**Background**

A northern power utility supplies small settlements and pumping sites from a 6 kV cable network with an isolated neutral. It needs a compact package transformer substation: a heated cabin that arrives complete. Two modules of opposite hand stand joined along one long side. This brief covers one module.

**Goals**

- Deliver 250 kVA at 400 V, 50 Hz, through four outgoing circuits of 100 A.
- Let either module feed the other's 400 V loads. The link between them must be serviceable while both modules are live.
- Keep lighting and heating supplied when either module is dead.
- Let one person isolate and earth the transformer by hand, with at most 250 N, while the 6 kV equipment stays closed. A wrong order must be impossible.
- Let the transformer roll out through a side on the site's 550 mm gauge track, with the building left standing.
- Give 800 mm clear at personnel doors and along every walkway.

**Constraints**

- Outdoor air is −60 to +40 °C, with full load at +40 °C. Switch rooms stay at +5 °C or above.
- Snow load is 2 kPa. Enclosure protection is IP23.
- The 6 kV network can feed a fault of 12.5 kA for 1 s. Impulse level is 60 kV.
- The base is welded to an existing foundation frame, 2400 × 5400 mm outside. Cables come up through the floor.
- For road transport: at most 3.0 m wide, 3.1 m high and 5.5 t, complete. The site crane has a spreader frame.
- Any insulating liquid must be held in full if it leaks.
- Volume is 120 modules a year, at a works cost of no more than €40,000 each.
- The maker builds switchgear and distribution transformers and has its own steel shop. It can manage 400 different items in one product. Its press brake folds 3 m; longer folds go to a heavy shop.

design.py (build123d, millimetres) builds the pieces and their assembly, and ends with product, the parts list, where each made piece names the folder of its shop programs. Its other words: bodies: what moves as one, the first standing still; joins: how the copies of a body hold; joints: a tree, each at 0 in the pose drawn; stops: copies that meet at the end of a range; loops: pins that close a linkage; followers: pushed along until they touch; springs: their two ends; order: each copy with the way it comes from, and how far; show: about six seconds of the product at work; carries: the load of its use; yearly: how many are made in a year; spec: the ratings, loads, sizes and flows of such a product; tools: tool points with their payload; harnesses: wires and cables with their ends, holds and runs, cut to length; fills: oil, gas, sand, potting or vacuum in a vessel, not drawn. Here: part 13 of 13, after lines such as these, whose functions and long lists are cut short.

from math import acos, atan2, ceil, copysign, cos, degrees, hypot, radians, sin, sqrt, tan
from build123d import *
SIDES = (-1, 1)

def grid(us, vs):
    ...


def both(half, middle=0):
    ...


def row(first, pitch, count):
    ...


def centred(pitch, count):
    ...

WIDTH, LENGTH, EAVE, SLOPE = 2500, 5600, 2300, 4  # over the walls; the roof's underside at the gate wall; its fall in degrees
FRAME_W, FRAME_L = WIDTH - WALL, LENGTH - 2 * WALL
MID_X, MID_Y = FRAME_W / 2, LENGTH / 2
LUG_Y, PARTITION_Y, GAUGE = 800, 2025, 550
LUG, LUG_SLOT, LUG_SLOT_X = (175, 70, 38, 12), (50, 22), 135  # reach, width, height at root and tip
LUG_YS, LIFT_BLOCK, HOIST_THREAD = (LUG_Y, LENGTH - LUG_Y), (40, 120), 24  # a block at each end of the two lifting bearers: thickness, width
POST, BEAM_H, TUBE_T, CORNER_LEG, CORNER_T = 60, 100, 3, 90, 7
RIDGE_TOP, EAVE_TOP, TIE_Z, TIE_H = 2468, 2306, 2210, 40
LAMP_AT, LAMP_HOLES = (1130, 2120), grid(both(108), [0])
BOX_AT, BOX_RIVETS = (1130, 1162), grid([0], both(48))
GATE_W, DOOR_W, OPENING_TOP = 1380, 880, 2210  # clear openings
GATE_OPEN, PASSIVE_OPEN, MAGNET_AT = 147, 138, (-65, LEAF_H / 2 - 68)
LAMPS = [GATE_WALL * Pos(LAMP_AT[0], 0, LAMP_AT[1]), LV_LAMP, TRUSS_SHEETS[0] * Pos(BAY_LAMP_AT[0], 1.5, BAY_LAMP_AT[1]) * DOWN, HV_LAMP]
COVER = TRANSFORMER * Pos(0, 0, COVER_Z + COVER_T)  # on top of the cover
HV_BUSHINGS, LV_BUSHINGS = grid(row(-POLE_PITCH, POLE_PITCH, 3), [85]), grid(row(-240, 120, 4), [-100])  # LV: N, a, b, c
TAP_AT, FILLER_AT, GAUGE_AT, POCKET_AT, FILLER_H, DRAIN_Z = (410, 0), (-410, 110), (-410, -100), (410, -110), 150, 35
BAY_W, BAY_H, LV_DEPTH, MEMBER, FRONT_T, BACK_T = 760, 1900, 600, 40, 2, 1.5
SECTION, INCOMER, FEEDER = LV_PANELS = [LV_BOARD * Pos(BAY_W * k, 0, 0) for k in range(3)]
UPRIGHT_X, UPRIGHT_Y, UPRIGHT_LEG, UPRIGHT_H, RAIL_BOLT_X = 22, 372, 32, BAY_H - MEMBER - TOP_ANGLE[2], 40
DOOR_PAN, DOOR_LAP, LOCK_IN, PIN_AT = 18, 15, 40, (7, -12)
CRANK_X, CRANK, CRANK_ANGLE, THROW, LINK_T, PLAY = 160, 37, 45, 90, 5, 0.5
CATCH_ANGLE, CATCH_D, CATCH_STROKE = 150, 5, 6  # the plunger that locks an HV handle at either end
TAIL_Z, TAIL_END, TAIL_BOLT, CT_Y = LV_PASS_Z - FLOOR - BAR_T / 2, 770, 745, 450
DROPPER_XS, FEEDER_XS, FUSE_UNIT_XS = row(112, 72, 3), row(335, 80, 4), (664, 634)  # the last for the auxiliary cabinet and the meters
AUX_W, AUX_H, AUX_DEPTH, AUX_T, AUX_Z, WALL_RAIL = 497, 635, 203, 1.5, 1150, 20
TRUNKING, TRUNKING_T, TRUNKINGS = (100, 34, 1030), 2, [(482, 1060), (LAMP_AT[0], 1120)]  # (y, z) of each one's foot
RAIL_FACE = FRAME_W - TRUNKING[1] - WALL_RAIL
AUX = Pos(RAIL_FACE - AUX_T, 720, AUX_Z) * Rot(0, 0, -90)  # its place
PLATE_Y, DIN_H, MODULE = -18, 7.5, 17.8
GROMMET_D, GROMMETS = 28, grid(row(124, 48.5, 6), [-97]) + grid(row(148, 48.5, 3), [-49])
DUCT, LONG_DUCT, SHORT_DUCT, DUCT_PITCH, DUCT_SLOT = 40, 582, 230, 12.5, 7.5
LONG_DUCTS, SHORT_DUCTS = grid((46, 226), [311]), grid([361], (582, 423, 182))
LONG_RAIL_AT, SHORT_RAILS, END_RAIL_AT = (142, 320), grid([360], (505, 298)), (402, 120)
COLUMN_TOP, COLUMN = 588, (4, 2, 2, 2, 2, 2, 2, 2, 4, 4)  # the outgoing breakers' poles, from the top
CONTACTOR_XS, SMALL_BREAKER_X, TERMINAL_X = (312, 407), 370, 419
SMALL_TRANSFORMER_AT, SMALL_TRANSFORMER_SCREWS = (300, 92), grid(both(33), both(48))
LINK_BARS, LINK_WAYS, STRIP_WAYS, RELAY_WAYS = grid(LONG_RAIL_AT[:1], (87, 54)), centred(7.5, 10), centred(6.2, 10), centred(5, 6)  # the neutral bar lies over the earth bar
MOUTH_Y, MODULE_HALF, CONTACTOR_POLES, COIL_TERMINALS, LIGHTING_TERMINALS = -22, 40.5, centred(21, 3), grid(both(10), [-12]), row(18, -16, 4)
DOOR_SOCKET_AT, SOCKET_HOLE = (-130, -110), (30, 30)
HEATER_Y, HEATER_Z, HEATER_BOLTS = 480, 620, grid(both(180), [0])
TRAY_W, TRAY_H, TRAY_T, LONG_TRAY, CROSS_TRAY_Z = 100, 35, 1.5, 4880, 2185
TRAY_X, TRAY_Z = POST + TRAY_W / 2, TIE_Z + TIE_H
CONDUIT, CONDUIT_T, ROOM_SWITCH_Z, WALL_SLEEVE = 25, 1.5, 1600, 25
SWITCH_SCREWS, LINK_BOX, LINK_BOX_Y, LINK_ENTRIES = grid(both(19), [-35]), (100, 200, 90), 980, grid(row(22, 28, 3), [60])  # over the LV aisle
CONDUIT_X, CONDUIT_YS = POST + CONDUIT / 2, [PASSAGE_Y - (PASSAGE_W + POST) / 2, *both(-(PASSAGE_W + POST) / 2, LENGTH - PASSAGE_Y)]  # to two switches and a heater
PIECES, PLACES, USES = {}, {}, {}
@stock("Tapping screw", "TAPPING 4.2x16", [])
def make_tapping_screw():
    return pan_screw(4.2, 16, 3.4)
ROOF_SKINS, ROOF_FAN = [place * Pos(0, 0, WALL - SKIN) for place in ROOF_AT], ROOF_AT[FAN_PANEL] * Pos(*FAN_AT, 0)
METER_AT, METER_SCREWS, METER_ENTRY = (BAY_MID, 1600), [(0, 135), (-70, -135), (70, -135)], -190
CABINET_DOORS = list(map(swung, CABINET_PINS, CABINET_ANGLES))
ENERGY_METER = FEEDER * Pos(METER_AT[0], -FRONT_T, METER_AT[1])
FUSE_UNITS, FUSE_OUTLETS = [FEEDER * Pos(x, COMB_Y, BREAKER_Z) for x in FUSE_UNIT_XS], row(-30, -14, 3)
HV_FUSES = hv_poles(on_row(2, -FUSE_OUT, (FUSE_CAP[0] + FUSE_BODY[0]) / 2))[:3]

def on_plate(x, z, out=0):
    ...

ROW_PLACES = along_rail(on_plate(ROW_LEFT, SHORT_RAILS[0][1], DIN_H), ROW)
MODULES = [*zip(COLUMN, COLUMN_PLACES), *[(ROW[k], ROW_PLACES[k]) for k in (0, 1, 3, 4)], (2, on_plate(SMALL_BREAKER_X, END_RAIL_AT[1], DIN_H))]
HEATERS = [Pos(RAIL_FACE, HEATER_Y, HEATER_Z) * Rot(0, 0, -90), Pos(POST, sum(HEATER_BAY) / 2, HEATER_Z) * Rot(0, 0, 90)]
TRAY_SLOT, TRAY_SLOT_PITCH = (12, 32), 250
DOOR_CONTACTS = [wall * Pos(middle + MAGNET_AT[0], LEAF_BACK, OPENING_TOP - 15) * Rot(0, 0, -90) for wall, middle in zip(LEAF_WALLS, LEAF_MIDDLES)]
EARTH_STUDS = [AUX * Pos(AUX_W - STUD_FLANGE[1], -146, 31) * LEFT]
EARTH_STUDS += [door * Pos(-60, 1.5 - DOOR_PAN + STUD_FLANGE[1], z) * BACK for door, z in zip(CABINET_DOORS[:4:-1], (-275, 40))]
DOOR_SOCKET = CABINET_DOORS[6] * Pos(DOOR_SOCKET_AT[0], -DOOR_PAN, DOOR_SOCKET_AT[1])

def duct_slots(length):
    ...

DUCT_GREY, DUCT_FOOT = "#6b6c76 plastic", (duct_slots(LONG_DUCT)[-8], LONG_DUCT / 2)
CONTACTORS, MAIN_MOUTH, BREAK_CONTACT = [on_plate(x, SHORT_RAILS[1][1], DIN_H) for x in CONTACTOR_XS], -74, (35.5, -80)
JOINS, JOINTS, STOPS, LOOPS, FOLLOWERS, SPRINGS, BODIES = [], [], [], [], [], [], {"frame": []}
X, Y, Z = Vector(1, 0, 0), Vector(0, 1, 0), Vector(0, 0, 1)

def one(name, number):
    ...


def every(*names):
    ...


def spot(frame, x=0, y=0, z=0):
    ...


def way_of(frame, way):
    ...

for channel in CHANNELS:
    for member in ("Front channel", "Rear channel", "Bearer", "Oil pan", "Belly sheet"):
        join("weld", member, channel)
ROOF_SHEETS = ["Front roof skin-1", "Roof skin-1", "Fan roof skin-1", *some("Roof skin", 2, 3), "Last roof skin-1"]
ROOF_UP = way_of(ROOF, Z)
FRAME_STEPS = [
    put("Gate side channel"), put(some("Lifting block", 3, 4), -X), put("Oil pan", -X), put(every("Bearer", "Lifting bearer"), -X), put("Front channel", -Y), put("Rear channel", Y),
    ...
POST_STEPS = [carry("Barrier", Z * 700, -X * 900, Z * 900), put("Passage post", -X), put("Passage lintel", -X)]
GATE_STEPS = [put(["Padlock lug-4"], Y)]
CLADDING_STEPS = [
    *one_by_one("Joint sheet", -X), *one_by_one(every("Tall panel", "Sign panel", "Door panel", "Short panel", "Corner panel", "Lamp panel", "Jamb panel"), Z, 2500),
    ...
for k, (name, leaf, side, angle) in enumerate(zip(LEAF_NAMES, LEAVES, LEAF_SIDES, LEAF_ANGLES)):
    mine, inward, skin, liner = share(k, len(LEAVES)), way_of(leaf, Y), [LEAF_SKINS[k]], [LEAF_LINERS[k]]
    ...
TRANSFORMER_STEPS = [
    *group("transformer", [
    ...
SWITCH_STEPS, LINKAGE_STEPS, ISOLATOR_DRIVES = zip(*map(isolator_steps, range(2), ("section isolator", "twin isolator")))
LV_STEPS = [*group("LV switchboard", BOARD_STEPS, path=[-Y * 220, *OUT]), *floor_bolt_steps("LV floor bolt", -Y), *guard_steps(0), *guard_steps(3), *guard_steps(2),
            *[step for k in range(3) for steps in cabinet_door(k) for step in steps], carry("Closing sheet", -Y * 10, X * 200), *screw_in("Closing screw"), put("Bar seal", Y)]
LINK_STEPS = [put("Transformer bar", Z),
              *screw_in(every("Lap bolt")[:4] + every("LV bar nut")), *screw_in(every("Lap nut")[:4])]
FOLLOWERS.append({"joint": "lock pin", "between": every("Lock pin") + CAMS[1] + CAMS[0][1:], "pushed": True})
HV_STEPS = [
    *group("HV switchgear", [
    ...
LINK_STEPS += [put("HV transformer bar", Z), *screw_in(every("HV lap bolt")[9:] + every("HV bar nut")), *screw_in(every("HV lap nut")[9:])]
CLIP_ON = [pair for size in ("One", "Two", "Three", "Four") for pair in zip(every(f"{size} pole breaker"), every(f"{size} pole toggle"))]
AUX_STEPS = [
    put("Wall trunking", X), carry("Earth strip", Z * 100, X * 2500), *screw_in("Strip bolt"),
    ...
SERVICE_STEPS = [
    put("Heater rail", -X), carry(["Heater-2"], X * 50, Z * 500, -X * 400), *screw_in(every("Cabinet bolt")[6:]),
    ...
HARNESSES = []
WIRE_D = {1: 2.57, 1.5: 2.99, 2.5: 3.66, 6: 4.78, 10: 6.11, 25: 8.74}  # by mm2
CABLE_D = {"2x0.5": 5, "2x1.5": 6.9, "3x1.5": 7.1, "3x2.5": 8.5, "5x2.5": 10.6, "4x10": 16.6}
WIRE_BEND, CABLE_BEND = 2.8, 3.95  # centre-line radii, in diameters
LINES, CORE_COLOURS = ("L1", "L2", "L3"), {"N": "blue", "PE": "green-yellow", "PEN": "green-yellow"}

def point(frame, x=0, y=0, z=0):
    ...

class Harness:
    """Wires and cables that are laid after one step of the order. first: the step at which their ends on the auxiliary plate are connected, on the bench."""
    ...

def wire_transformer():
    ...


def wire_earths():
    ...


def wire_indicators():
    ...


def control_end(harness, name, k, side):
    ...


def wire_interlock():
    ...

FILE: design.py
# ---- metering: each current transformer's 5 A runs through the energy meter and an ammeter to the star point, which is earthed once
def wire_meters():
    loom, door, z = Harness("Metering loom", "Panel meter-4"), CABINET_DOORS[5], 1335
    transformers = [loom.end(f"CT {k + 1}", f"Current transformer-{k + 1}", "ferrule", point(place, 0, 22.5, 57), Z, row=X, pitch=20) for k, place in enumerate(PLACES["Current transformer"])]
    *ammeters, voltmeter = [loom.end(f"gauge {k + 1}", f"Panel meter-{k + 1}", "ferrule", point(place, 0, 48, 0), way_of(door, Y), row=Z, pitch=20) for k, place in enumerate(PLACES["Panel meter"])]
    meter = loom.end("meter", "Energy meter-1", "ferrule", point(ENERGY_METER, 0, -32, -125), -Z, row=X, pitch=8)
    fuses = loom.end("fuses", "Fuse unit-2", "ferrule", point(FUSE_UNITS[1], 0, FUSE_OUTLETS[1], -96), -Z, row=-Y, pitch=14)
    pen = loom.end("PEN", one("PEN stud", 2), "ring M10", point(PLACES["PEN nut"][1]), Z, row=-Y)
    stud = loom.end("door", "Earth stud-3", "ring M6", point(EARTH_STUDS[2]), way_of(door, -X), row=way_of(door, Y))
    control = control_end(loom, "incomer control", 1, 1)
    loom.core(LINES[2], f"{fuses}.3", f"{control}.1", 1.5, 1)
    loom.core("PEN", pen, f"{control}.2", 1.5, 1, "blue")
    for k, line in enumerate(LINES):
        loom.core(f"I{k + 1}", f"{transformers[k]}.1", f"{meter}.{3 * k + 1}", 2.5, 5)
        loom.core(line, f"{fuses}.{k + 1}", f"{meter}.{3 * k + 2}", 1.5, 0.1)
        loom.core(f"I{k + 1} out", f"{meter}.{3 * k + 3}", f"{ammeters[k]}.1", 2.5, 5, "flex white")
        loom.core("PEN", f"{ammeters[k]}.2", f"{(ammeters + transformers)[k + 1]}.2", 2.5, 5, "flex blue")
        loom.core("PEN", f"{transformers[k]}.2", f"{transformers[k + 1]}.2" if k < 2 else pen, 2.5, 5, "blue")
    for k in range(2):
        loom.core(LINES[k], f"{fuses}.{k + 1}", f"{voltmeter}.{k + 1}", 1.5, 0.1, "flex white")
    loom.core("PEN", pen, f"{meter}.10", 1.5, 0.1, "blue")
    loom.core("PEN", pen, stud, 2.5, 0, "flex green-yellow")
    tie_x, tie_y = UPRIGHT_X + UPRIGHT_LEG / 2, UPRIGHT_Y - 8
    ties = [loom.hold(f"upright tie {height}", point(FEEDER, tie_x, tie_y, height), Z, tie="Upright-2") for height in (450, 590, 730, 870, 1010)]
    risers = [loom.hold(f"riser tie {height}", point(INCOMER, BAY_W - tie_x, UPRIGHT_Y - 3, height), Z, tie="Incomer upright-2") for height in (1180, 1320)]
    rail = [loom.hold(f"rail tie {x}", point(PLACES["Welded rail"][2], x, 14, -MEMBER / 2 - 5), X, tie="Welded rail-3") for x in row(150, 140, 4)]
    post = loom.clip("post clip", "Panel post-9", point(FEEDER, MEMBER / 2, MEMBER + 8, z - 80), Z)
    front = [loom.clip(f"front clip {x}", "Feeder front-1", point(FEEDER, x, 7.5, z), X) for x in row(150, 140, 2)]

    def along(holds):
        return [item for hold in holds for item in (143, hold)][1:]
    jamb = loom.clip("jamb clip", "Incomer front-1", point(INCOMER, 590, 10, z), X)
    edge, middle = (loom.clip(name, "Meter door-1", point(door, x, 8 - DOOR_PAN, height), way_of(door, X)) for name, x, height in (("hinge clip", -110, -30), ("gauge clip", -200, 95)))
    fork = loom.hold("fork", point(INCOMER, 540, CT_Y + 22.5, TAIL_Z + 130), X)
    for end, length in zip(transformers, (285, 200, 120)):
        loom.loose(end, length, fork)
    for end, length in zip(ammeters, (235, 145, 110)):
        loom.loose(middle, length, end)
    loom.loose(edge, 105, stud)
    for run in ((ties[-1], 195, *along(risers), 275, control), (jamb, 360, edge, 175, middle), (middle, 140, voltmeter)):
        loom.loose(*run, cover="grey sleeve")  # 400 V, where the operator's hand comes
    between = [point(FEEDER, 0, y, height) for y, height in ((430, 850), (372, 800))]  # the uprights of two panels
    for run in ((pen, 290, *along(ties), 450, post, 200, point(FEEDER, 55, 52, z - 15), *along(front), 250, point(ENERGY_METER, 0, 20, METER_ENTRY), meter),
                (fork, 420, *between, ties[3], 160, *along(rail), 140, fuses),
                (post, 265, point(FEEDER, -10, 58, z - 20), point(INCOMER, 700, 55, z), jamb)):
        loom.loose(*run, cover="grey spiral")


# ---- the auxiliary cabinet's plate. Places on it are (x, out, z), with out measured from the plate.
# A lane in a duct is (across, out); a wire leaves its lane through the nearest slot, and changes ducts by the middle one.
LEFT_DUCT, MIDDLE_DUCT, TOP_DUCT, CENTRE_DUCT, LOW_DUCT = LONG_DUCTS + SHORT_DUCTS
CLAMPING_POINTS = {}  # name: the copy, the kind of end, its place, the way out, its duct, and the bends on the way there


def plate(x, out, z):
    return point(on_plate(x, z, out))


def add_terminal(name, copy, at, way, duct, *bends, by="ferrule"):
    at, way = Vector(at), Vector(way)
    CLAMPING_POINTS[name] = (copy, by, at, way, duct, [Vector(bend) for bend in bends] or [at + way * 11])


def add_module(name, copy, place, poles, ducts):
    local = AUX.inverse() * place
    for side, word, duct in zip((1, -1), ("in", "out"), ducts):
        for n, u in enumerate(poles, 1):
            x, y, z = point(local, u, MOUTH_Y, side * (MODULE_HALF - 3))
            add_terminal(f"{name} {word} {n}", copy, (x, PLATE_Y - y, z), way_of(local, Z * side), duct)


MODULE_NAMES = [f"QF{k + 1}" for k in range(len(COLUMN))] + ["1QF", "SF1", "SF2", "2QF", "QF11"]
for (case, _), k in zip(CLIP_ON, sorted(range(len(MODULES)), key=lambda k: MODULES[k][0])):
    add_module(MODULE_NAMES[k], case, MODULES[k][1], centred(MODULE, MODULES[k][0]),
               (MIDDLE_DUCT, LEFT_DUCT) if k < len(COLUMN) else (TOP_DUCT, CENTRE_DUCT) if MODULE_NAMES[k] != "QF11" else (LOW_DUCT, None))
add_module("KV1", "Phase relay-1", ROW_PLACES[2], RELAY_WAYS, (TOP_DUCT, CENTRE_DUCT))
for k, middle in enumerate(CONTACTOR_XS, 1):
    level = SHORT_RAILS[1][1]
    for side, word, way_out in ((1, "in", CENTRE_DUCT), (-1, "out", LOW_DUCT)):
        for pole, (u, y), reach in (*zip("123", grid(CONTACTOR_POLES, [MAIN_MOUTH]), [48] * 3), ("break", BREAK_CONTACT, 27)):
            add_terminal(f"KM{k} {word} {pole}", f"Contactor-{k}", (middle + u, DIN_H - y, level + side * reach), Z * side, way_out,
                         *[(middle + u, out, level + side * 76) for out in (DIN_H - y, 28)])
    for n, (u, y) in enumerate(COIL_TERMINALS, 1):
        add_terminal(f"KM{k} coil {n}", f"Contactor-{k}", (middle + u, DIN_H - y, level + 57), Z, CENTRE_DUCT)
for k, (bar, (middle, level)) in enumerate(zip(("N", "PE"), LINK_BARS), 1):
    for n, u in enumerate(LINK_WAYS, 1):
        add_terminal(f"{bar} bar {n}", f"Link bar-{k}", (middle + u, DIN_H + 14, level - 4), -Z, MIDDLE_DUCT, (middle + u, DIN_H + 14, level - 17 - 4 * (n % 2)),
                     (middle + u + 22, 9 + 4 * (n // 2), level - 17 - 4 * (n % 2)), by="screw")
for n, v in enumerate(LIGHTING_TERMINALS, 1):
    middle, level = SMALL_TRANSFORMER_AT
    add_terminal(f"T {n}", "Lighting core-1", (middle - 34, 91, level + v), -X, LOW_DUCT,
                 (middle - 48 - 4 * n, 91, level + v), (middle - 48 - 4 * n, 91, level + 52), (middle - 26 - 5 * n, 22, level + 52))
for n, u in enumerate(STRIP_WAYS, 1):
    add_terminal(f"X {n}", "Terminal strip-1", (TERMINAL_X + u, DIN_H + 18, END_RAIL_AT[1] - 17), -Z, None)


def clamped(harness, name):
    copy, by, at, way, *_ = CLAMPING_POINTS[name]
    return harness.end(name, copy, by, plate(*at), plate(*at + way) - plate(*at), after=harness.first)


def way_to_lane(name, lane, toward):
    """The bends from a terminal through a slot of its duct to the lane; toward: a place that the wire goes on to."""
    *_, duct, bends = CLAMPING_POINTS[name]
    upright, (across, out) = duct in LONG_DUCTS, lane
    along, side = (Z, X) if upright else (X, Z)
    middle, last = Vector(duct[0], 0, duct[1]), bends[-1]
    wish = (last - middle).dot(along) + copysign(1, (toward - last).dot(along))
    slot = middle + along * min(duct_slots(LONG_DUCT if upright else SHORT_DUCT), key=lambda u: abs(u - wish))
    mouth = slot + side * copysign(DUCT / 2 + 3, (last - middle).dot(side)) + Y * (last.Y + (out - last.Y) / 4)
    return [*bends, mouth, slot + side * across + Y * out] if abs((last - middle).dot(side)) > DUCT / 2 + 3 else [last + side * (across - (last - middle).dot(side))]


def through_ducts(harness, net, size, amps, lane, *names):
    """Links the terminals one after the other."""
    for a, b in zip(names, names[1:]):
        ducts = [CLAMPING_POINTS[name][4] for name in (a, b)]
        turns = [Vector(MIDDLE_DUCT[0] + lane[0], lane[1], z + lane[0]) for _, z in ducts if ducts[0] != ducts[1] and z != MIDDLE_DUCT[1]]
        goals = [CLAMPING_POINTS[a][2], *turns, CLAMPING_POINTS[b][2]]
        first, last = way_to_lane(a, lane, goals[1]), way_to_lane(b, lane, goals[-2])
        way = first + [turn for turn in turns if (turn - last[-1]).length > 4 * WIRE_D[size]] + last[::-1]
        harness.wire(net, size, amps, clamped(harness, a), *[plate(*corner) for corner in way], clamped(harness, b), duct="Middle duct-1" if ducts[0] == MIDDLE_DUCT else None)


def jumper(harness, net, size, amps, a, b, drop, bow=0):
    """A loop that hangs under two terminals."""
    (x0, y0, z0), (x1, y1, z1) = CLAMPING_POINTS[a][2], CLAMPING_POINTS[b][2]
    harness.wire(net, size, amps, clamped(harness, a), plate(x0, y0 + bow, min(z0, z1) - drop), plate(x1, y1 + bow, min(z0, z1) - drop), clamped(harness, b))


def wire_plate():
    """Two supplies, each through its breaker and contactor to the outgoing breakers. The relay picks the first while it is sound; each coil runs through the other's break contact."""
    loom = Harness("Auxiliary plate", "Link bar-2")
    single_phase = ((8, 5), (7, 3, 2), (6, 4))
    for k, line in enumerate(LINES):
        n = k + 1
        for supply, side in ((1, "own"), (2, "twin")):
            through_ducts(loom, f"{side} switched {line}", 10, 16, (0, 28), f"{supply}QF out {n}", f"KM{supply} in {n}")
        jumper(loom, line, 10, 16, f"KM1 out {n}", f"KM2 out {n}", 30 + 8 * k, 5 * k)
        through_ducts(loom, line, 6, 16, (6 * k, 23), f"KM2 out {n}", f"QF10 in {n}", f"QF9 in {n}", *[f"QF{m} in 1" for m in single_phase[k]], f"QF1 in {n}")
        through_ducts(loom, f"own {line}", 1.5, 0.1, (4 * k - 6, 29), f"1QF in {n}", f"SF1 in {n}")
        through_ducts(loom, f"sensed {line}", 1, 0.1, (15, 21 + 4 * k), f"SF1 out {n}", f"KV1 in {n + 2}")
    for k, (way, chain) in enumerate(zip((1, 2, 3, 4, 5, 6, 7, 9), ((3, 2, 1), (4,), (5,), (6,), (7,), (8,), (9,), (10,)))):
        through_ducts(loom, "N", 2.5, 5, (-9 + 4 * (k % 2), 7 + 4 * (k // 2)), f"N bar {way}", *[f"QF{m} in {COLUMN[m - 1]}" for m in chain])
    for net, lane, *names in (("N", (-13, 8), "N bar 10", "KM1 coil 2", "KM2 coil 2", "KV1 in 6"), ("sensed L1", (8, 16), "SF1 out 1", "KV1 out 2"),
                              ("pick own", (4, 20), "KV1 out 3", "KM2 in break"), ("own coil", (-5, 4), "KM2 out break", "KM1 coil 1"),
                              ("twin L1", (0, 29), "2QF in 1", "SF2 in 1"), ("standby L1", (8, 29), "SF2 out 1", "KV1 out 5"),
                              ("pick twin", (-4, 24), "KV1 out 4", "KM1 in break"), ("twin coil", (-9, 4), "KM1 out break", "KM2 coil 1")):
        through_ducts(loom, net, 1, 0.1, lane, *names)
    for k in range(2):
        through_ducts(loom, f"36 V {k + 1}", 1.5, 6, (8 * k - 4, 29), f"T {k + 3}", f"QF11 in {k + 1}")
        jumper(loom, f"lamp 36 V {k + 1}", 1.5, 6, f"QF11 out {k + 1}", f"X {2 - k}", 24 - 6 * k)
    x, out, z = CLAMPING_POINTS["PE bar 8"][2]
    loom.wire("N", 10, 5, clamped(loom, "N bar 8"), loom.end("PEN link", "Link bar-2", "screw", plate(x, out, z + 4), Z))


# ---- cables from the auxiliary cabinet, in lanes that are measured from the middle of trunking and trays
BEHIND_RAILS, OVER_RIM = FRAME_W - TRUNKING[1] / 2, TRAY_Z + TRAY_H + 12
CIRCUIT_AMPS = {3: 0.3, 4: 0.3, 5: 4.4, 6: 4.4, 8: 0.6, 9: 5, 10: 5}  # by outgoing breaker
TRAY_TIES = [round(MID_Y + k * TRAY_SLOT_PITCH) for k in (-7, -5, -4, -2, 0, 2, 4, 5, 7)]
FRONT_GROMMETS, BACK_GROMMETS = GROMMETS[:6], GROMMETS[6:]


def up_the_wall(grommet_at, lane, depth, level):
    """Down from a grommet, and up the trunking behind the cabinet to the cross tray."""
    start, y = point(AUX, *grommet_at, -depth), TRUNKINGS[0][0] + lane
    return [start, Vector(BEHIND_RAILS, y, start.Z), Vector(BEHIND_RAILS, y, CROSS_TRAY_Z - 30), Vector(FRAME_W - POST + 5, y, CROSS_TRAY_Z + 10), Vector(FRAME_W - 2 * POST, y, level)]


def in_tray(lane, y, d):
    return Vector(TRAY_X + lane, y, TRAY_Z + TRAY_T + d / 2)


def wire_building():
    site, thin, bend = Harness("Building services", "Door contact-3", "Link bar-2"), CABLE_D["3x1.5"], {kind: CABLE_BEND * d for kind, d in CABLE_D.items()}

    # The cables share one bundle, which is tied to the trays' bridges, and gets thinner on its way.
    cross = [site.hold(f"cross tie {x}", Vector(x, TRUNKINGS[0][0], CROSS_TRAY_Z + TRAY_T + 17), X, tie="Cross tray-1") for x in row(1950, -2 * TRAY_SLOT_PITCH, 3) + [700]]
    along = {y: site.hold(f"long tie {y}", in_tray(0, y, 34 if y < LINK_BOX_Y else 17 if y < CONDUIT_YS[2] else 12), Y, tie="Long tray-1") for y in TRAY_TIES}
    turn = Vector(TRAY_X, TRUNKINGS[0][0], OVER_RIM + 10)
    forks = [site.hold("fork", turn + X * 150, X), site.hold("last tie", in_tray(0, MID_Y + 9 * TRAY_SLOT_PITCH, 12), Y, tie="Long tray-1")]
    site.lay(90, *cross, site.tips[cross[-1]] - X * 150, turn + X * 220, forks[0], turn, turn + Y * 150, in_tray(0, 900, 34), *along.values(), forks[1])

    def circuit(number, kind, grommet_at, out, z, across):
        """Strips a cable at the foot of the left duct, and takes its cores to breaker and earth bar. Gives its nets, and its way to the grommet."""
        size, poles = float(kind.partition("x")[2]), COLUMN[number - 1]
        strip, nets = site.end(f"cable {number}", None, "strip", plate(72, out, z), way_of(AUX, -X)), [f"QF{number} {line}" for line in (*LINES[:poles - 1], "N")]
        for n, net in enumerate(nets):
            name, lane = f"QF{number} out {n + 1}", (across + 4 * n, max(out, 8))
            way = way_to_lane(name, lane, Vector()) + [Vector(LEFT_DUCT[0] + lane[0], lane[1], z)]
            site.wire(net, size, CIRCUIT_AMPS[number], clamped(site, name), *[plate(*corner) for corner in way], f"{strip}.{n + 1}", duct="Long duct-1")
        bar = f"PE bar {number - 2 - (number > 7)}"
        x, bar_out, bar_z = CLAMPING_POINTS[bar][2]
        site.wire("PE", size, 0, clamped(site, bar), plate(x, bar_out, bar_z - 16), plate(92, max(out, 4), bar_z - 15), plate(59, max(out, 6), z + 24), plate(59, out, z),
                  f"{strip}.{poles + 1}")
        return (kind, nets + ["PE"], CIRCUIT_AMPS[number]), [strip, *[plate(96, out, z)] * (poles == 2), point(AUX, *grommet_at, z + 6 * (poles == 2))]

    def into_bundle(cable, way, grommet_at, lane, depth, goal):
        site.cable(*cable, way[0], goal)
        site.lay_in("Wall trunking-1", bend[cable[0]], *way, *up_the_wall(grommet_at, lane, depth, site.tips[cross[0]].Z), cross[0])

    def switched(kind, nets, amps):
        return kind, ["switched " + nets[0], *nets[1:]], amps

    def lamp(k):
        return site.end(f"lamp {k}", one("Lamp body", k + 1), "screw", point(LAMPS[k], -102, -18, 0), -X)

    def through_wall(name, on, at, off):
        """From the second trunking through a sleeve to the back of an outside fitting."""
        return [Vector(FRAME_W - TRUNKING[1] + 6, at[0] + off, at[1]), site.end(name, on, "screw", Vector(WIDTH, at[0] + off, at[1]), -X, row=Z, pitch=4)]

    # Lighting: a switch and a lamp in each switchgear room; the outside switch works the lamps at the gate and over the transformer.
    for k, (shift, z, across, lane) in enumerate(((-4, 8, -14, 42), (4, 17, -6, 34))):
        grommet_at, top = (FRONT_GROMMETS[0][0] + shift, FRONT_GROMMETS[0][1] + shift), Vector(CONDUIT_X + 1, CONDUIT_YS[k], turn.Z)
        switch, goal = site.end(f"switch {k + 1}", f"Room switch-{k + 1}", "screw", Vector(top.X, top.Y, ROOM_SWITCH_Z - 12), Z, row=Y, pitch=3), lamp(1 + 2 * k)
        light, way = circuit(3 + k, "3x1.5", grommet_at, 30, z, across)
        into_bundle(light, way, grommet_at, lane, 130 + 10 * k, switch)
        site.cable(*switched(*light), switch, goal, first_pin=4)
        gland = site.tips[goal]
        site.lay_in(f"Switch conduit-{k + 1}", 30, forks[k], *[site.tips[forks[k]] + Y * 20, top - Y * 60] * k, top, switch)
        start, bends = ((cross[-1], [site.tips[cross[-1]] - X * 100, Vector(380, 360, 2270)]), (forks[1], [in_tray(12, 5270, thin), Vector(260, gland.Y, gland.Z)]))[k]
        site.lay(60, start, *bends, *[Vector(380, gland.Y, gland.Z)] * (1 - k), goal)
    light, way = circuit(8, "3x1.5", FRONT_GROMMETS[3], 3, 8, -14)
    switch_in, switch_out, lamp_in, lamp_out = (through_wall(f"gate {name} {side}", on, at, off) for name, on, at, offs in (
        ("switch", "Switch box-1", BOX_AT, both(4.5)), ("lamp", "Lamp body-1", LAMP_AT, both(-4.5))) for side, off in zip(("in", "out"), offs))
    below, goal, eave = point(AUX, *FRONT_GROMMETS[3], -260), lamp(2), Vector(BEHIND_RAILS - 11, TRUNKINGS[0][0] + 40, CROSS_TRAY_Z + 14)
    on_wall = [site.clip(f"wall clip {y}", skin, Vector(FRAME_W - thin / 2, y, below.Z), Y, after="Lamp panel-1")
               for skin, y in (("Corner panel-1", 730), ("Lamp panel-1", 1000))]
    for cable, run in ((light, [*way, below, Vector(FRAME_W - thin / 2, 650, below.Z), *on_wall, Vector(BEHIND_RAILS, switch_in[0].Y, below.Z), *switch_in]),
                       (switched(*light), switch_out[::-1] + lamp_in)):
        site.cable(*cable, run[0], run[-1])
        site.lay(bend["3x1.5"], *run)
    site.cable(*switched(*light), lamp_out[-1], goal)
    site.lay(bend["3x1.5"], *lamp_out[::-1], Vector(eave.X, lamp_out[0].Y, eave.Z), site.clip("eave clip", one("Eave beam", 1), Vector(eave.X, 800, EAVE_TOP - BEAM_H - 4), Y), eave, cross[0])
    site.lay(50, along[1800], in_tray(18, 1900, thin), in_tray(18, 2070, thin), *[Vector(x, y, OVER_RIM) for x, y in ((TRAY_X + 18, 2190), (260, 2190))],
             Vector(300, site.tips[goal].Y, site.tips[goal].Z), goal)

    # Heating
    inlets = [point(heater, 230 * side, -30, -140) for heater, side in zip(HEATERS, SIDES)]
    heaters = [site.end(f"heater {k + 1}", f"Heater-{k + 1}", "screw", inlet, Y) for k, inlet in enumerate(inlets)]
    heat, way = circuit(5, "3x2.5", FRONT_GROMMETS[1], 21, 8, -14)
    tie = Vector(RAIL_FACE - CABLE_D["3x2.5"] / 2, inlets[0].Y + 90, HEATER_Z)
    site.cable(*heat, way[0], heaters[0])
    site.lay(bend["3x2.5"], *way, point(AUX, *FRONT_GROMMETS[1], -260), tie + Z * 120, site.clip("heater clip", "Wall rail-3", tie, Z), inlets[0] + Y * 90, heaters[0])
    into_bundle(*circuit(6, "3x2.5", FRONT_GROMMETS[2], 12, 8, -14), FRONT_GROMMETS[2], -18, 150, heaters[1])
    site.lay_in("Heater conduit-1", bend["3x2.5"], along[4050], site.tips[along[4050]] + Y * 30, Vector(CONDUIT_X + 5, CONDUIT_YS[2] - 70, OVER_RIM),
                *[Vector(CONDUIT_X + 3, CONDUIT_YS[2], z) for z in (OVER_RIM, inlets[1].Z)], heaters[1])

    # Three cables end in the link box: the twin's lighting and heating, and its supply, which stands by for this module's.
    def to_twin(name, kind, k):
        entry = point(PLACES["Link box"][0], LINK_ENTRIES[k][0], 0, LINK_ENTRIES[k][1])
        site.lay(90, cross[-1], site.tips[cross[-1]] - X * 130, Vector(entry.X + 130, 600, entry.Z), entry - Y * 200, site.end(name, "Link box-1", "screw", entry, -Y, row=Z, pitch=3))
        return name

    for k, (number, shift, out, lane) in enumerate(((9, -5.5, 20, 24), (10, 5.5, 8, 13))):
        grommet_at = (BACK_GROMMETS[0][0] + 3, BACK_GROMMETS[0][1] + shift)
        into_bundle(*circuit(number, "5x2.5", grommet_at, out, 24, -5), grommet_at, lane, 160 - shift, to_twin(f"twin {number}", "5x2.5", k))
    outlet, motor = point(PLACES["Link box"][0], LINK_ENTRIES[0][0], LINK_BOX[1], LINK_ENTRIES[0][1]), point(ROOF_FAN)
    feed, fan = site.end("fan feed", "Link box-1", "screw", outlet, Y, row=Z, pitch=3), site.end("fan", "Roof fan-1", "screw", motor, -ROOF_UP, after="Roof screw-1")
    site.cable("3x2.5", ["QF9 L1", "QF9 N", "PE"], 0.5, feed, fan)
    site.lay(60, feed, outlet + Y * 90, Vector(TRAY_X + 5, 1380, OVER_RIM), site.tips[along[1550]] - Y * 50, along[1550])
    site.lay(60, along[2300], site.tips[along[2300]] + Y * 60, Vector(TRAY_X + 20, 2470, OVER_RIM), Vector(motor.X, 2470, OVER_RIM + 20), motor - ROOF_UP * 120, fan)
    board = site.end("board", None, "strip", point(FEEDER, 690, 305, 680), Z)
    for k, (side, grommet_at, out) in enumerate((("own", BACK_GROMMETS[2], 16), ("twin", BACK_GROMMETS[1], 9))):
        strip, nets = site.end(side + " cable", None, "strip", point(AUX, *grommet_at, -5), Z), [f"{side} {line}" for line in LINES]
        for n, net in enumerate(nets):
            name, across = f"{k + 1}QF in {n + 1}", 13 * k - 6.5 * n
            bends = way_to_lane(name, (6.5 * n, out), Vector()) + [Vector(MIDDLE_DUCT[0] + across, out, z) for z in (TOP_DUCT[1] + 6.5 * n, 55)]
            site.wire(net, 10, 16, clamped(site, name), *[plate(*corner) for corner in bends], point(AUX, grommet_at[0] - 8 * (1 - k), grommet_at[1], 10), f"{strip}.{n + 1}",
                      duct="Middle duct-1")
        x, bar_out, bar_z = CLAMPING_POINTS[f"PE bar {10 - k}"][2]
        site.wire("PEN", 10, 0, clamped(site, f"PE bar {10 - k}"), plate(x, bar_out, bar_z - 20), point(AUX, *grommet_at, 13), strip + ".4")
        if k:
            into_bundle(("4x10", nets + ["PEN"], 16), [strip], grommet_at, -3, 190, to_twin("twin supply", "4x10", 2))
        else:
            site.cable("4x10", nets + ["PEN"], 16, strip, board)
    on_rail, top = Vector(RAIL_FACE + WALL_RAIL / 2, 0, HEATER_Z + (MEMBER + CABLE_D["4x10"]) / 2), site.tips[board]
    site.lay(90, "own cable", point(AUX, *BACK_GROMMETS[2], -330), on_rail + Y * 750,
             *[site.hold(f"supply tie {y}", on_rail + Y * y, Y, tie="Wall rail-3") for y in (900, 1300)], on_rail + Y * top.Y, top - Z * 60, board)
    for n, (line, y) in enumerate(zip(LINES, FUSE_OUTLETS), 1):
        outlet = point(FUSE_UNITS[0], 0, y, -96)
        site.wire("own " + line, 10, 16, site.end("fuse " + line, "Fuse unit-1", "ferrule", outlet, -Z), outlet - Z * 100, top + Z * 40, f"{board}.{n}")
    stud, tie = point(PLACES["PEN nut"][2]), point(PLACES["LV cable rail"][0], FUSE_UNIT_XS[0], -WIRE_D[10] / 2)
    site.wire("PEN", 10, 0, site.end("PEN", one("PEN stud", 3), "ring M10", stud + Z * 1.5, Z, row=-Y), stud + Vector(0, -4, 60), tie - Z * 100,
              site.hold("PEN tie", tie, Z, tie=one("LV cable rail", 1)), Vector(tie.X, tie.Y, top.Z + 40), top + Z * 40, board + ".4")

    # The lighting transformer's feed crosses from the left duct to the middle one in a conduit.
    level = LONG_DUCTS[0][1] - DUCT_FOOT[0] - 7
    left, right = (site.hold(name, plate(x, 14, level), way_of(AUX, X)) for name, x in (("conduit left", 66), ("conduit right", 200)))
    site.lay(0, left, right, cover="conduit 8", dressed=True)
    for n, net in enumerate(("QF7 L1", "QF7 N")):
        lane, breaker, coil = (4 + 4 * n, 27), clamped(site, f"QF7 out {n + 1}"), clamped(site, f"T {n + 1}")
        site.core(net, breaker, coil, 1.5, 1.1)
        site.lay(8, breaker, *[plate(*corner) for corner in way_to_lane(breaker, lane, Vector())], plate(LEFT_DUCT[0] + lane[0], lane[1], level), left, dressed=True)
        lane = (4 * n - 8, 31)
        bends = way_to_lane(coil, lane, Vector()) + [Vector(MIDDLE_DUCT[0] + lane[0], lane[1], z) for z in (LOW_DUCT[1] + lane[0], level)]
        site.lay(8, coil, *[plate(*corner) for corner in bends], right, dressed=True)


def wire_alarms():
    """Two loops, through the contacts of the gate and of the door, end on the terminal strip for the site's telemetry. They keep to the trays' sides, in conduits of their own."""
    loops, d = Harness("Door alarms", "Door contact-3", "Link bar-2"), 10

    def contact(k, side):
        return loops.end(f"contact {k + 1} {'in' if side < 0 else 'out'}", f"Door contact-{k + 1}", "screw", point(DOOR_CONTACTS[k], y=25 * side), way_of(DOOR_CONTACTS[k], Y * side), row=Z, pitch=5)

    def clips(lane, ys):
        return [loops.clip(f"tray clip {y}", "Long tray-1", in_tray(lane, y, d), Y, after="Long tray-1") for y in ys]

    ledge, gates = Vector(0, PARTITION_Y + BEAM_H / 2 + d / 2, TIE_Z + TIE_H / 2), [point(place) for place in DOOR_CONTACTS[:2]]
    to_gate = [in_tray(42, 800, d), *clips(42, (1100, 1500, 1900)), in_tray(42, 2040, d), *[Vector(x, 2160, OVER_RIM) for x in (TRAY_X + 42, 240)], ledge + Vector(400, 4, 0),
               *[loops.clip(f"truss clip {x}", "Truss tie-1", ledge + X * x, X) for x in row(500, 390, 5)], ledge + Vector(2120, 4, 0),
               ledge + Vector(2200, 70, -15), Vector(2300, ledge.Y + 150, gates[0].Z), gates[0] - Y * 65, contact(0, -1)]
    gate_link = [contact(0, 1), gates[0] + Y * 55, gates[0] + Vector(-24, 140, 10), loops.clip("lintel clip", one("Gate lintel", 1), Vector(gates[0].X - 24, MID_Y - 65, OPENING_TOP - d / 2), Y),
                 gates[1] + Vector(-24, -140, 10), gates[1] - Y * 55, contact(1, -1)]
    door = point(DOOR_CONTACTS[2])
    to_door = [in_tray(-42, 800, d), *clips(-42, [*row(1020, 380, 7), 4060]), *[in_tray(-18, y, d) for y in both(60, CONDUIT_YS[2])], *clips(-42, (4440, 4740)),
               in_tray(-42, 4800, d), *[Vector(x, 4930, OVER_RIM) for x in (TRAY_X - 42, 240)], Vector(300, door.Y - 200, OPENING_TOP - d / 2),
               Vector(380, door.Y - 20, OPENING_TOP - d / 2), loops.clip("door clip", "Door rail-2", Vector(480, door.Y - 20, OPENING_TOP - d / 2), X),
               Vector(580, door.Y - 20, OPENING_TOP - d / 2), door - X * 90, contact(2, 1)]
    for k, (zone, lane, end_lane, first, second) in enumerate((("gate", -31, 42, to_gate, gate_link), ("door", -42, -42, to_door, []))):
        x, out, z = (CLAMPING_POINTS[f"X {3 + 2 * k}"][2] + CLAMPING_POINTS[f"X {4 + 2 * k}"][2]) / 2
        strip = loops.end(zone + " loop", "Terminal strip-1", "ferrule", plate(x, out, z), -Z, row=way_of(AUX, X), pitch=STRIP_WAYS[1] - STRIP_WAYS[0], after=loops.first)
        low, high = (Vector(0, TRUNKINGS[0][0] + lane, level) for level in (CROSS_TRAY_Z + TRAY_T + d / 2, OVER_RIM + 40))
        loops.cable("2x0.5", [f"{zone} alarm", f"{zone} return"], 0.02, strip, first[-1])
        across = [loops.clip(f"{zone} clip {u}", "Cross tray-1", low + X * u, X) for u in row(2100, -380, 5)]
        loops.lay_in("Wall trunking-1", 25, strip, plate(x, out, 40), point(AUX, *FRONT_GROMMETS[4 + k], 14), *up_the_wall(FRONT_GROMMETS[4 + k], lane, 175, low.Z),
                     across[0], cover="conduit 7")
        loops.lay(25, *across, low + X * 480, high + X * 280, high + X * (TRAY_X + end_lane), high + Vector(TRAY_X + end_lane, 180, 0), *first, cover="conduit 7", dressed=True)
        if second:
            loops.cable("2x0.5", [f"{zone} link", f"{zone} return"], 0.02, second[0], second[-1])
            loops.lay_in(None, 25, *second, cover="conduit 7")


def wire_cabinet():
    """The auxiliary cabinet and its door are earthed, and the door's socket takes the 36 V."""
    site = Harness("Auxiliary door", "Door socket-1", "Link bar-2")
    door, (x, out, z) = CABINET_DOORS[6], CLAMPING_POINTS["PE bar 8"][2]
    side = site.end("cabinet", "Earth stud-1", "ring M6", point(EARTH_STUDS[0]), Z, row=way_of(EARTH_STUDS[0], Z))
    site.wire("PE", 6, 0, clamped(site, "PE bar 8"), plate(x, out, 20), plate(x + 20, -10, 14), plate(400, -10, 14), plate(AUX_W - 10, 80, 70), point(EARTH_STUDS[0], z=3) + Z * 36, side)
    leaf = site.end("door", "Earth stud-2", "ring M6", point(EARTH_STUDS[1]), Z, row=way_of(door, Y))
    site.core("PE", side, leaf, 6, 0, "flex green-yellow")
    site.loose(side, 260, point(AUX, 455, -200, 120), leaf)
    x, out, _ = (CLAMPING_POINTS["X 1"][2] + CLAMPING_POINTS["X 2"][2]) / 2
    strip = site.end("36 V", "Terminal strip-1", "ferrule", plate(x, out, END_RAIL_AT[1] + 17), Z, row=way_of(AUX, -X), pitch=STRIP_WAYS[1] - STRIP_WAYS[0], after=site.first)
    socket = site.end("socket", "Door socket-1", "screw", point(DOOR_SOCKET, 14.8, 14, 0), way_of(door, X), row=Z, pitch=10)
    mount = site.clip("side clip", "Cabinet shell-1", point(AUX, AUX_W - 5, -75, 200), way_of(AUX, Y))
    edge = site.clip("door clip", "Auxiliary door-1", point(door, -60, 7 - DOOR_PAN, DOOR_SOCKET_AT[1]), way_of(door, X))
    for n in (1, 2):
        site.core(f"lamp 36 V {n}", f"{strip}.{n}", f"{socket}.{n}", 1.5, 6, ("flex white", "flex blue")[n - 1])
    site.lay(12, strip, plate(x, out, LOW_DUCT[1] - 8), plate(AUX_W - 8, out, LOW_DUCT[1]), mount, dressed=True)
    site.loose(mount, 260, point(AUX, 455, -190, 160), edge, cover="grey spiral")
    site.loose(edge, 56, socket)


for wire_up in (wire_transformer, wire_earths, wire_indicators, wire_interlock, wire_meters, wire_plate, wire_building, wire_alarms, wire_cabinet):
    wire_up()

product = {
    "name": "Insulated block transformer substation, 250 kVA module, 6/0.4 kV",
    "yearly": 120,
    "pieces": PIECES,
    "bodies": BODIES,
    "joins": JOINS,
    "joints": JOINTS,
    "stops": STOPS,
    "loops": LOOPS,
    "followers": FOLLOWERS,
    "springs": SPRINGS,

    "order": FRAME_STEPS + AUX_STEPS + LV_STEPS + HV_STEPS + TRANSFORMER_STEPS + LINK_STEPS + POST_STEPS + SERVICE_STEPS + CLADDING_STEPS + GATE_STEPS,
    "fills": [{"in": "Tank floor-1", "of": "mineral oil", "litres": 255}],
    "carries": [{"on": ["Room floor-1"], "newtons": 2000}, {"on": ROOF_SHEETS, "newtons": 32000}],  # two fitters; 2 kPa of snow
    "show": [
        {"move": {"HV room door latch": 90, "incomer door lock": 90, "HV feeder door lock": 90, "passive gate": -PASSIVE_OPEN, "HV feeder switch catch": CATCH_STROKE,
                  "HV feeder switch shaft": 0}, "seconds": 1},
        {"move": {"HV room door": 100, "twin isolator": THROW, "shoot bolt": 25, "gate": -GATE_OPEN, "HV feeder switch": 60, "HV feeder switch shaft": 0,
                  "HV incomer switch catch": CATCH_STROKE}, "seconds": 1},
        {"move": {"HV feeder switch": 82, "HV feeder switch shaft": 22}, "seconds": 0.3},
        {"move": {"HV feeder switch": THROW, "HV feeder switch shaft": THROW}, "seconds": 0.15},
        {"move": {"HV incomer switch": THROW, "HV feeder switch catch": 0, "section isolator": THROW, "gate latch": -90, "HV feeder earthing switch catch": CATCH_STROKE}, "seconds": 0.7},
        {"move": {"HV feeder earthing switch": -THROW, "HV incomer switch catch": 0, "gate latch": 0}, "seconds": 0.7},
        {"move": {"gate": -40, "HV feeder earthing switch catch": 0, "incomer door": 90, "HV feeder door": 90}, "seconds": 1},
        {"move": {"shoot bolt": 0, "gate lower flap": 90, "gate upper flap": 90}, "seconds": 0.5},
        {"move": {"passive gate": 0, "tap switch": 30}, "seconds": 1},
    ],
    # Supplies and loads
    #   6 kV 24 A, from the site's cable: incomer switch, bus, feeder switch, three 50 A fuses, transformer; on bars 40 x 5
    #   400/230 V 361 A, from the transformer: incomer breaker, bus, four feeder breakers, section isolators and breaker; on bars 60 x 6
    #   400/230 V 16 A, from this bus through 25 A fuses, or from the twin's through the link box: two contactors in the auxiliary cabinet,
    #     changed over by the phase relay; 4 x 10 mm2. From there, each circuit on its own breaker:
    #     three room lamps and the gate lamp, 60 W each, 3 x 1.5 mm2; two heaters 1 kW, 3 x 2.5 mm2; the twin's lighting and heating, 5 x 2.5 mm2;
    #     on the first of these two, from the link box, the roof fan 90 W with its own thermostat, 3 x 2.5 mm2
    #   36 V 6 A, from the lighting transformer: the socket for a hand lamp in the cabinet's door; 1.5 mm2
    #   24 V 20 mA, from the site's telemetry: two alarm loops through the door contacts; 2 x 0.5 mm2
    #   5 A, from the current transformers: three ammeters and the energy meter; 2.5 mm2
    #   400/230 V 1 A, from this bus through 6 A fuses: voltmeter and energy meter; the section breaker's shunt trip, through the incomer's contact; 1.5 mm2
    "harnesses": HARNESSES,

    "spec": {
        "volts": 6000, "amps": 24.1, "hz": 50, "ka": 12.5, "bil_kv": 60, "watts": 250000, "watts_lost": 4600, "cooling": "ONAN", "ip": "IP23",
        "grams": 4900000,  # an estimate, with oil: building 2.9 t, transformer 1.1 t, switchgear and services 0.9 t
        "mates": [["Long DIN rail-1", "DIN rail"], ["Three pole breaker-1", "DIN foot"], ["Lifting block-1", f"M{HOIST_THREAD}"],
                  ["HV fuse-1", "HV fuse 292"], ["Fuse clip-1", "HV clips 292", spot(HV_FUSES[0]), [0, 0, 1]],
                  ["Panel meter-1", "meter 72"], ["Meter door-1", "cutout 72"],
                  ["HV bushing-2", "bushing 24/250"], ["Tank cover-1", "tank hole 24/250", spot(COVER, *HV_BUSHINGS[1]), [0, 0, 1]],
                  ["LV bushing-2", "bushing 1/630"], ["Tank cover-1", "tank hole 1/630", spot(COVER, *LV_BUSHINGS[1]), [0, 0, 1]]],
        "work": [{"drive": "section isolator", "by": "arm", "out": "section isolator blades", "travel": 44, "newtons": 15000},
                 {"drive": "HV incomer switch", "by": "arm", "out": "HV incomer switch blades", "travel": 53, "newtons": 30000},
                 {"drive": "HV feeder switch shaft", "by": "spring", "out": "HV feeder switch blades", "travel": 53, "newtons": 30000}],
        "loads": [*[{"joint": switch, "newtons": 250} for switch in ("section isolator", "HV feeder switch", "HV feeder earthing switch")],
                  {"on": "Lifting lug-1", "newtons": 12000, "way": [0, 0, 1], "at": spot(PLACES["Lifting lug"][0], LUG_SLOT_X + LUG_SLOT[0] / 2)},
                  {"on": "Lifting block-1", "newtons": 12000, "way": [0, 0, 1], "at": spot(PLACES["Lifting block"][0])}],
        "flows": [{"of": "oil", "bar": 0.3, "in": spot(COVER, *FILLER_AT, FILLER_H - 5), "out": spot(PLACES["Drain valve"][0], z=25), "bore": 15}],
        "hot": dict.fromkeys(every("Heater"), 90),
        "swap": {"pull": [0, 1, 0], "grip": "HV fuse-2", "release": "HV feeder door", "live": False, "tools": False},
    },
}
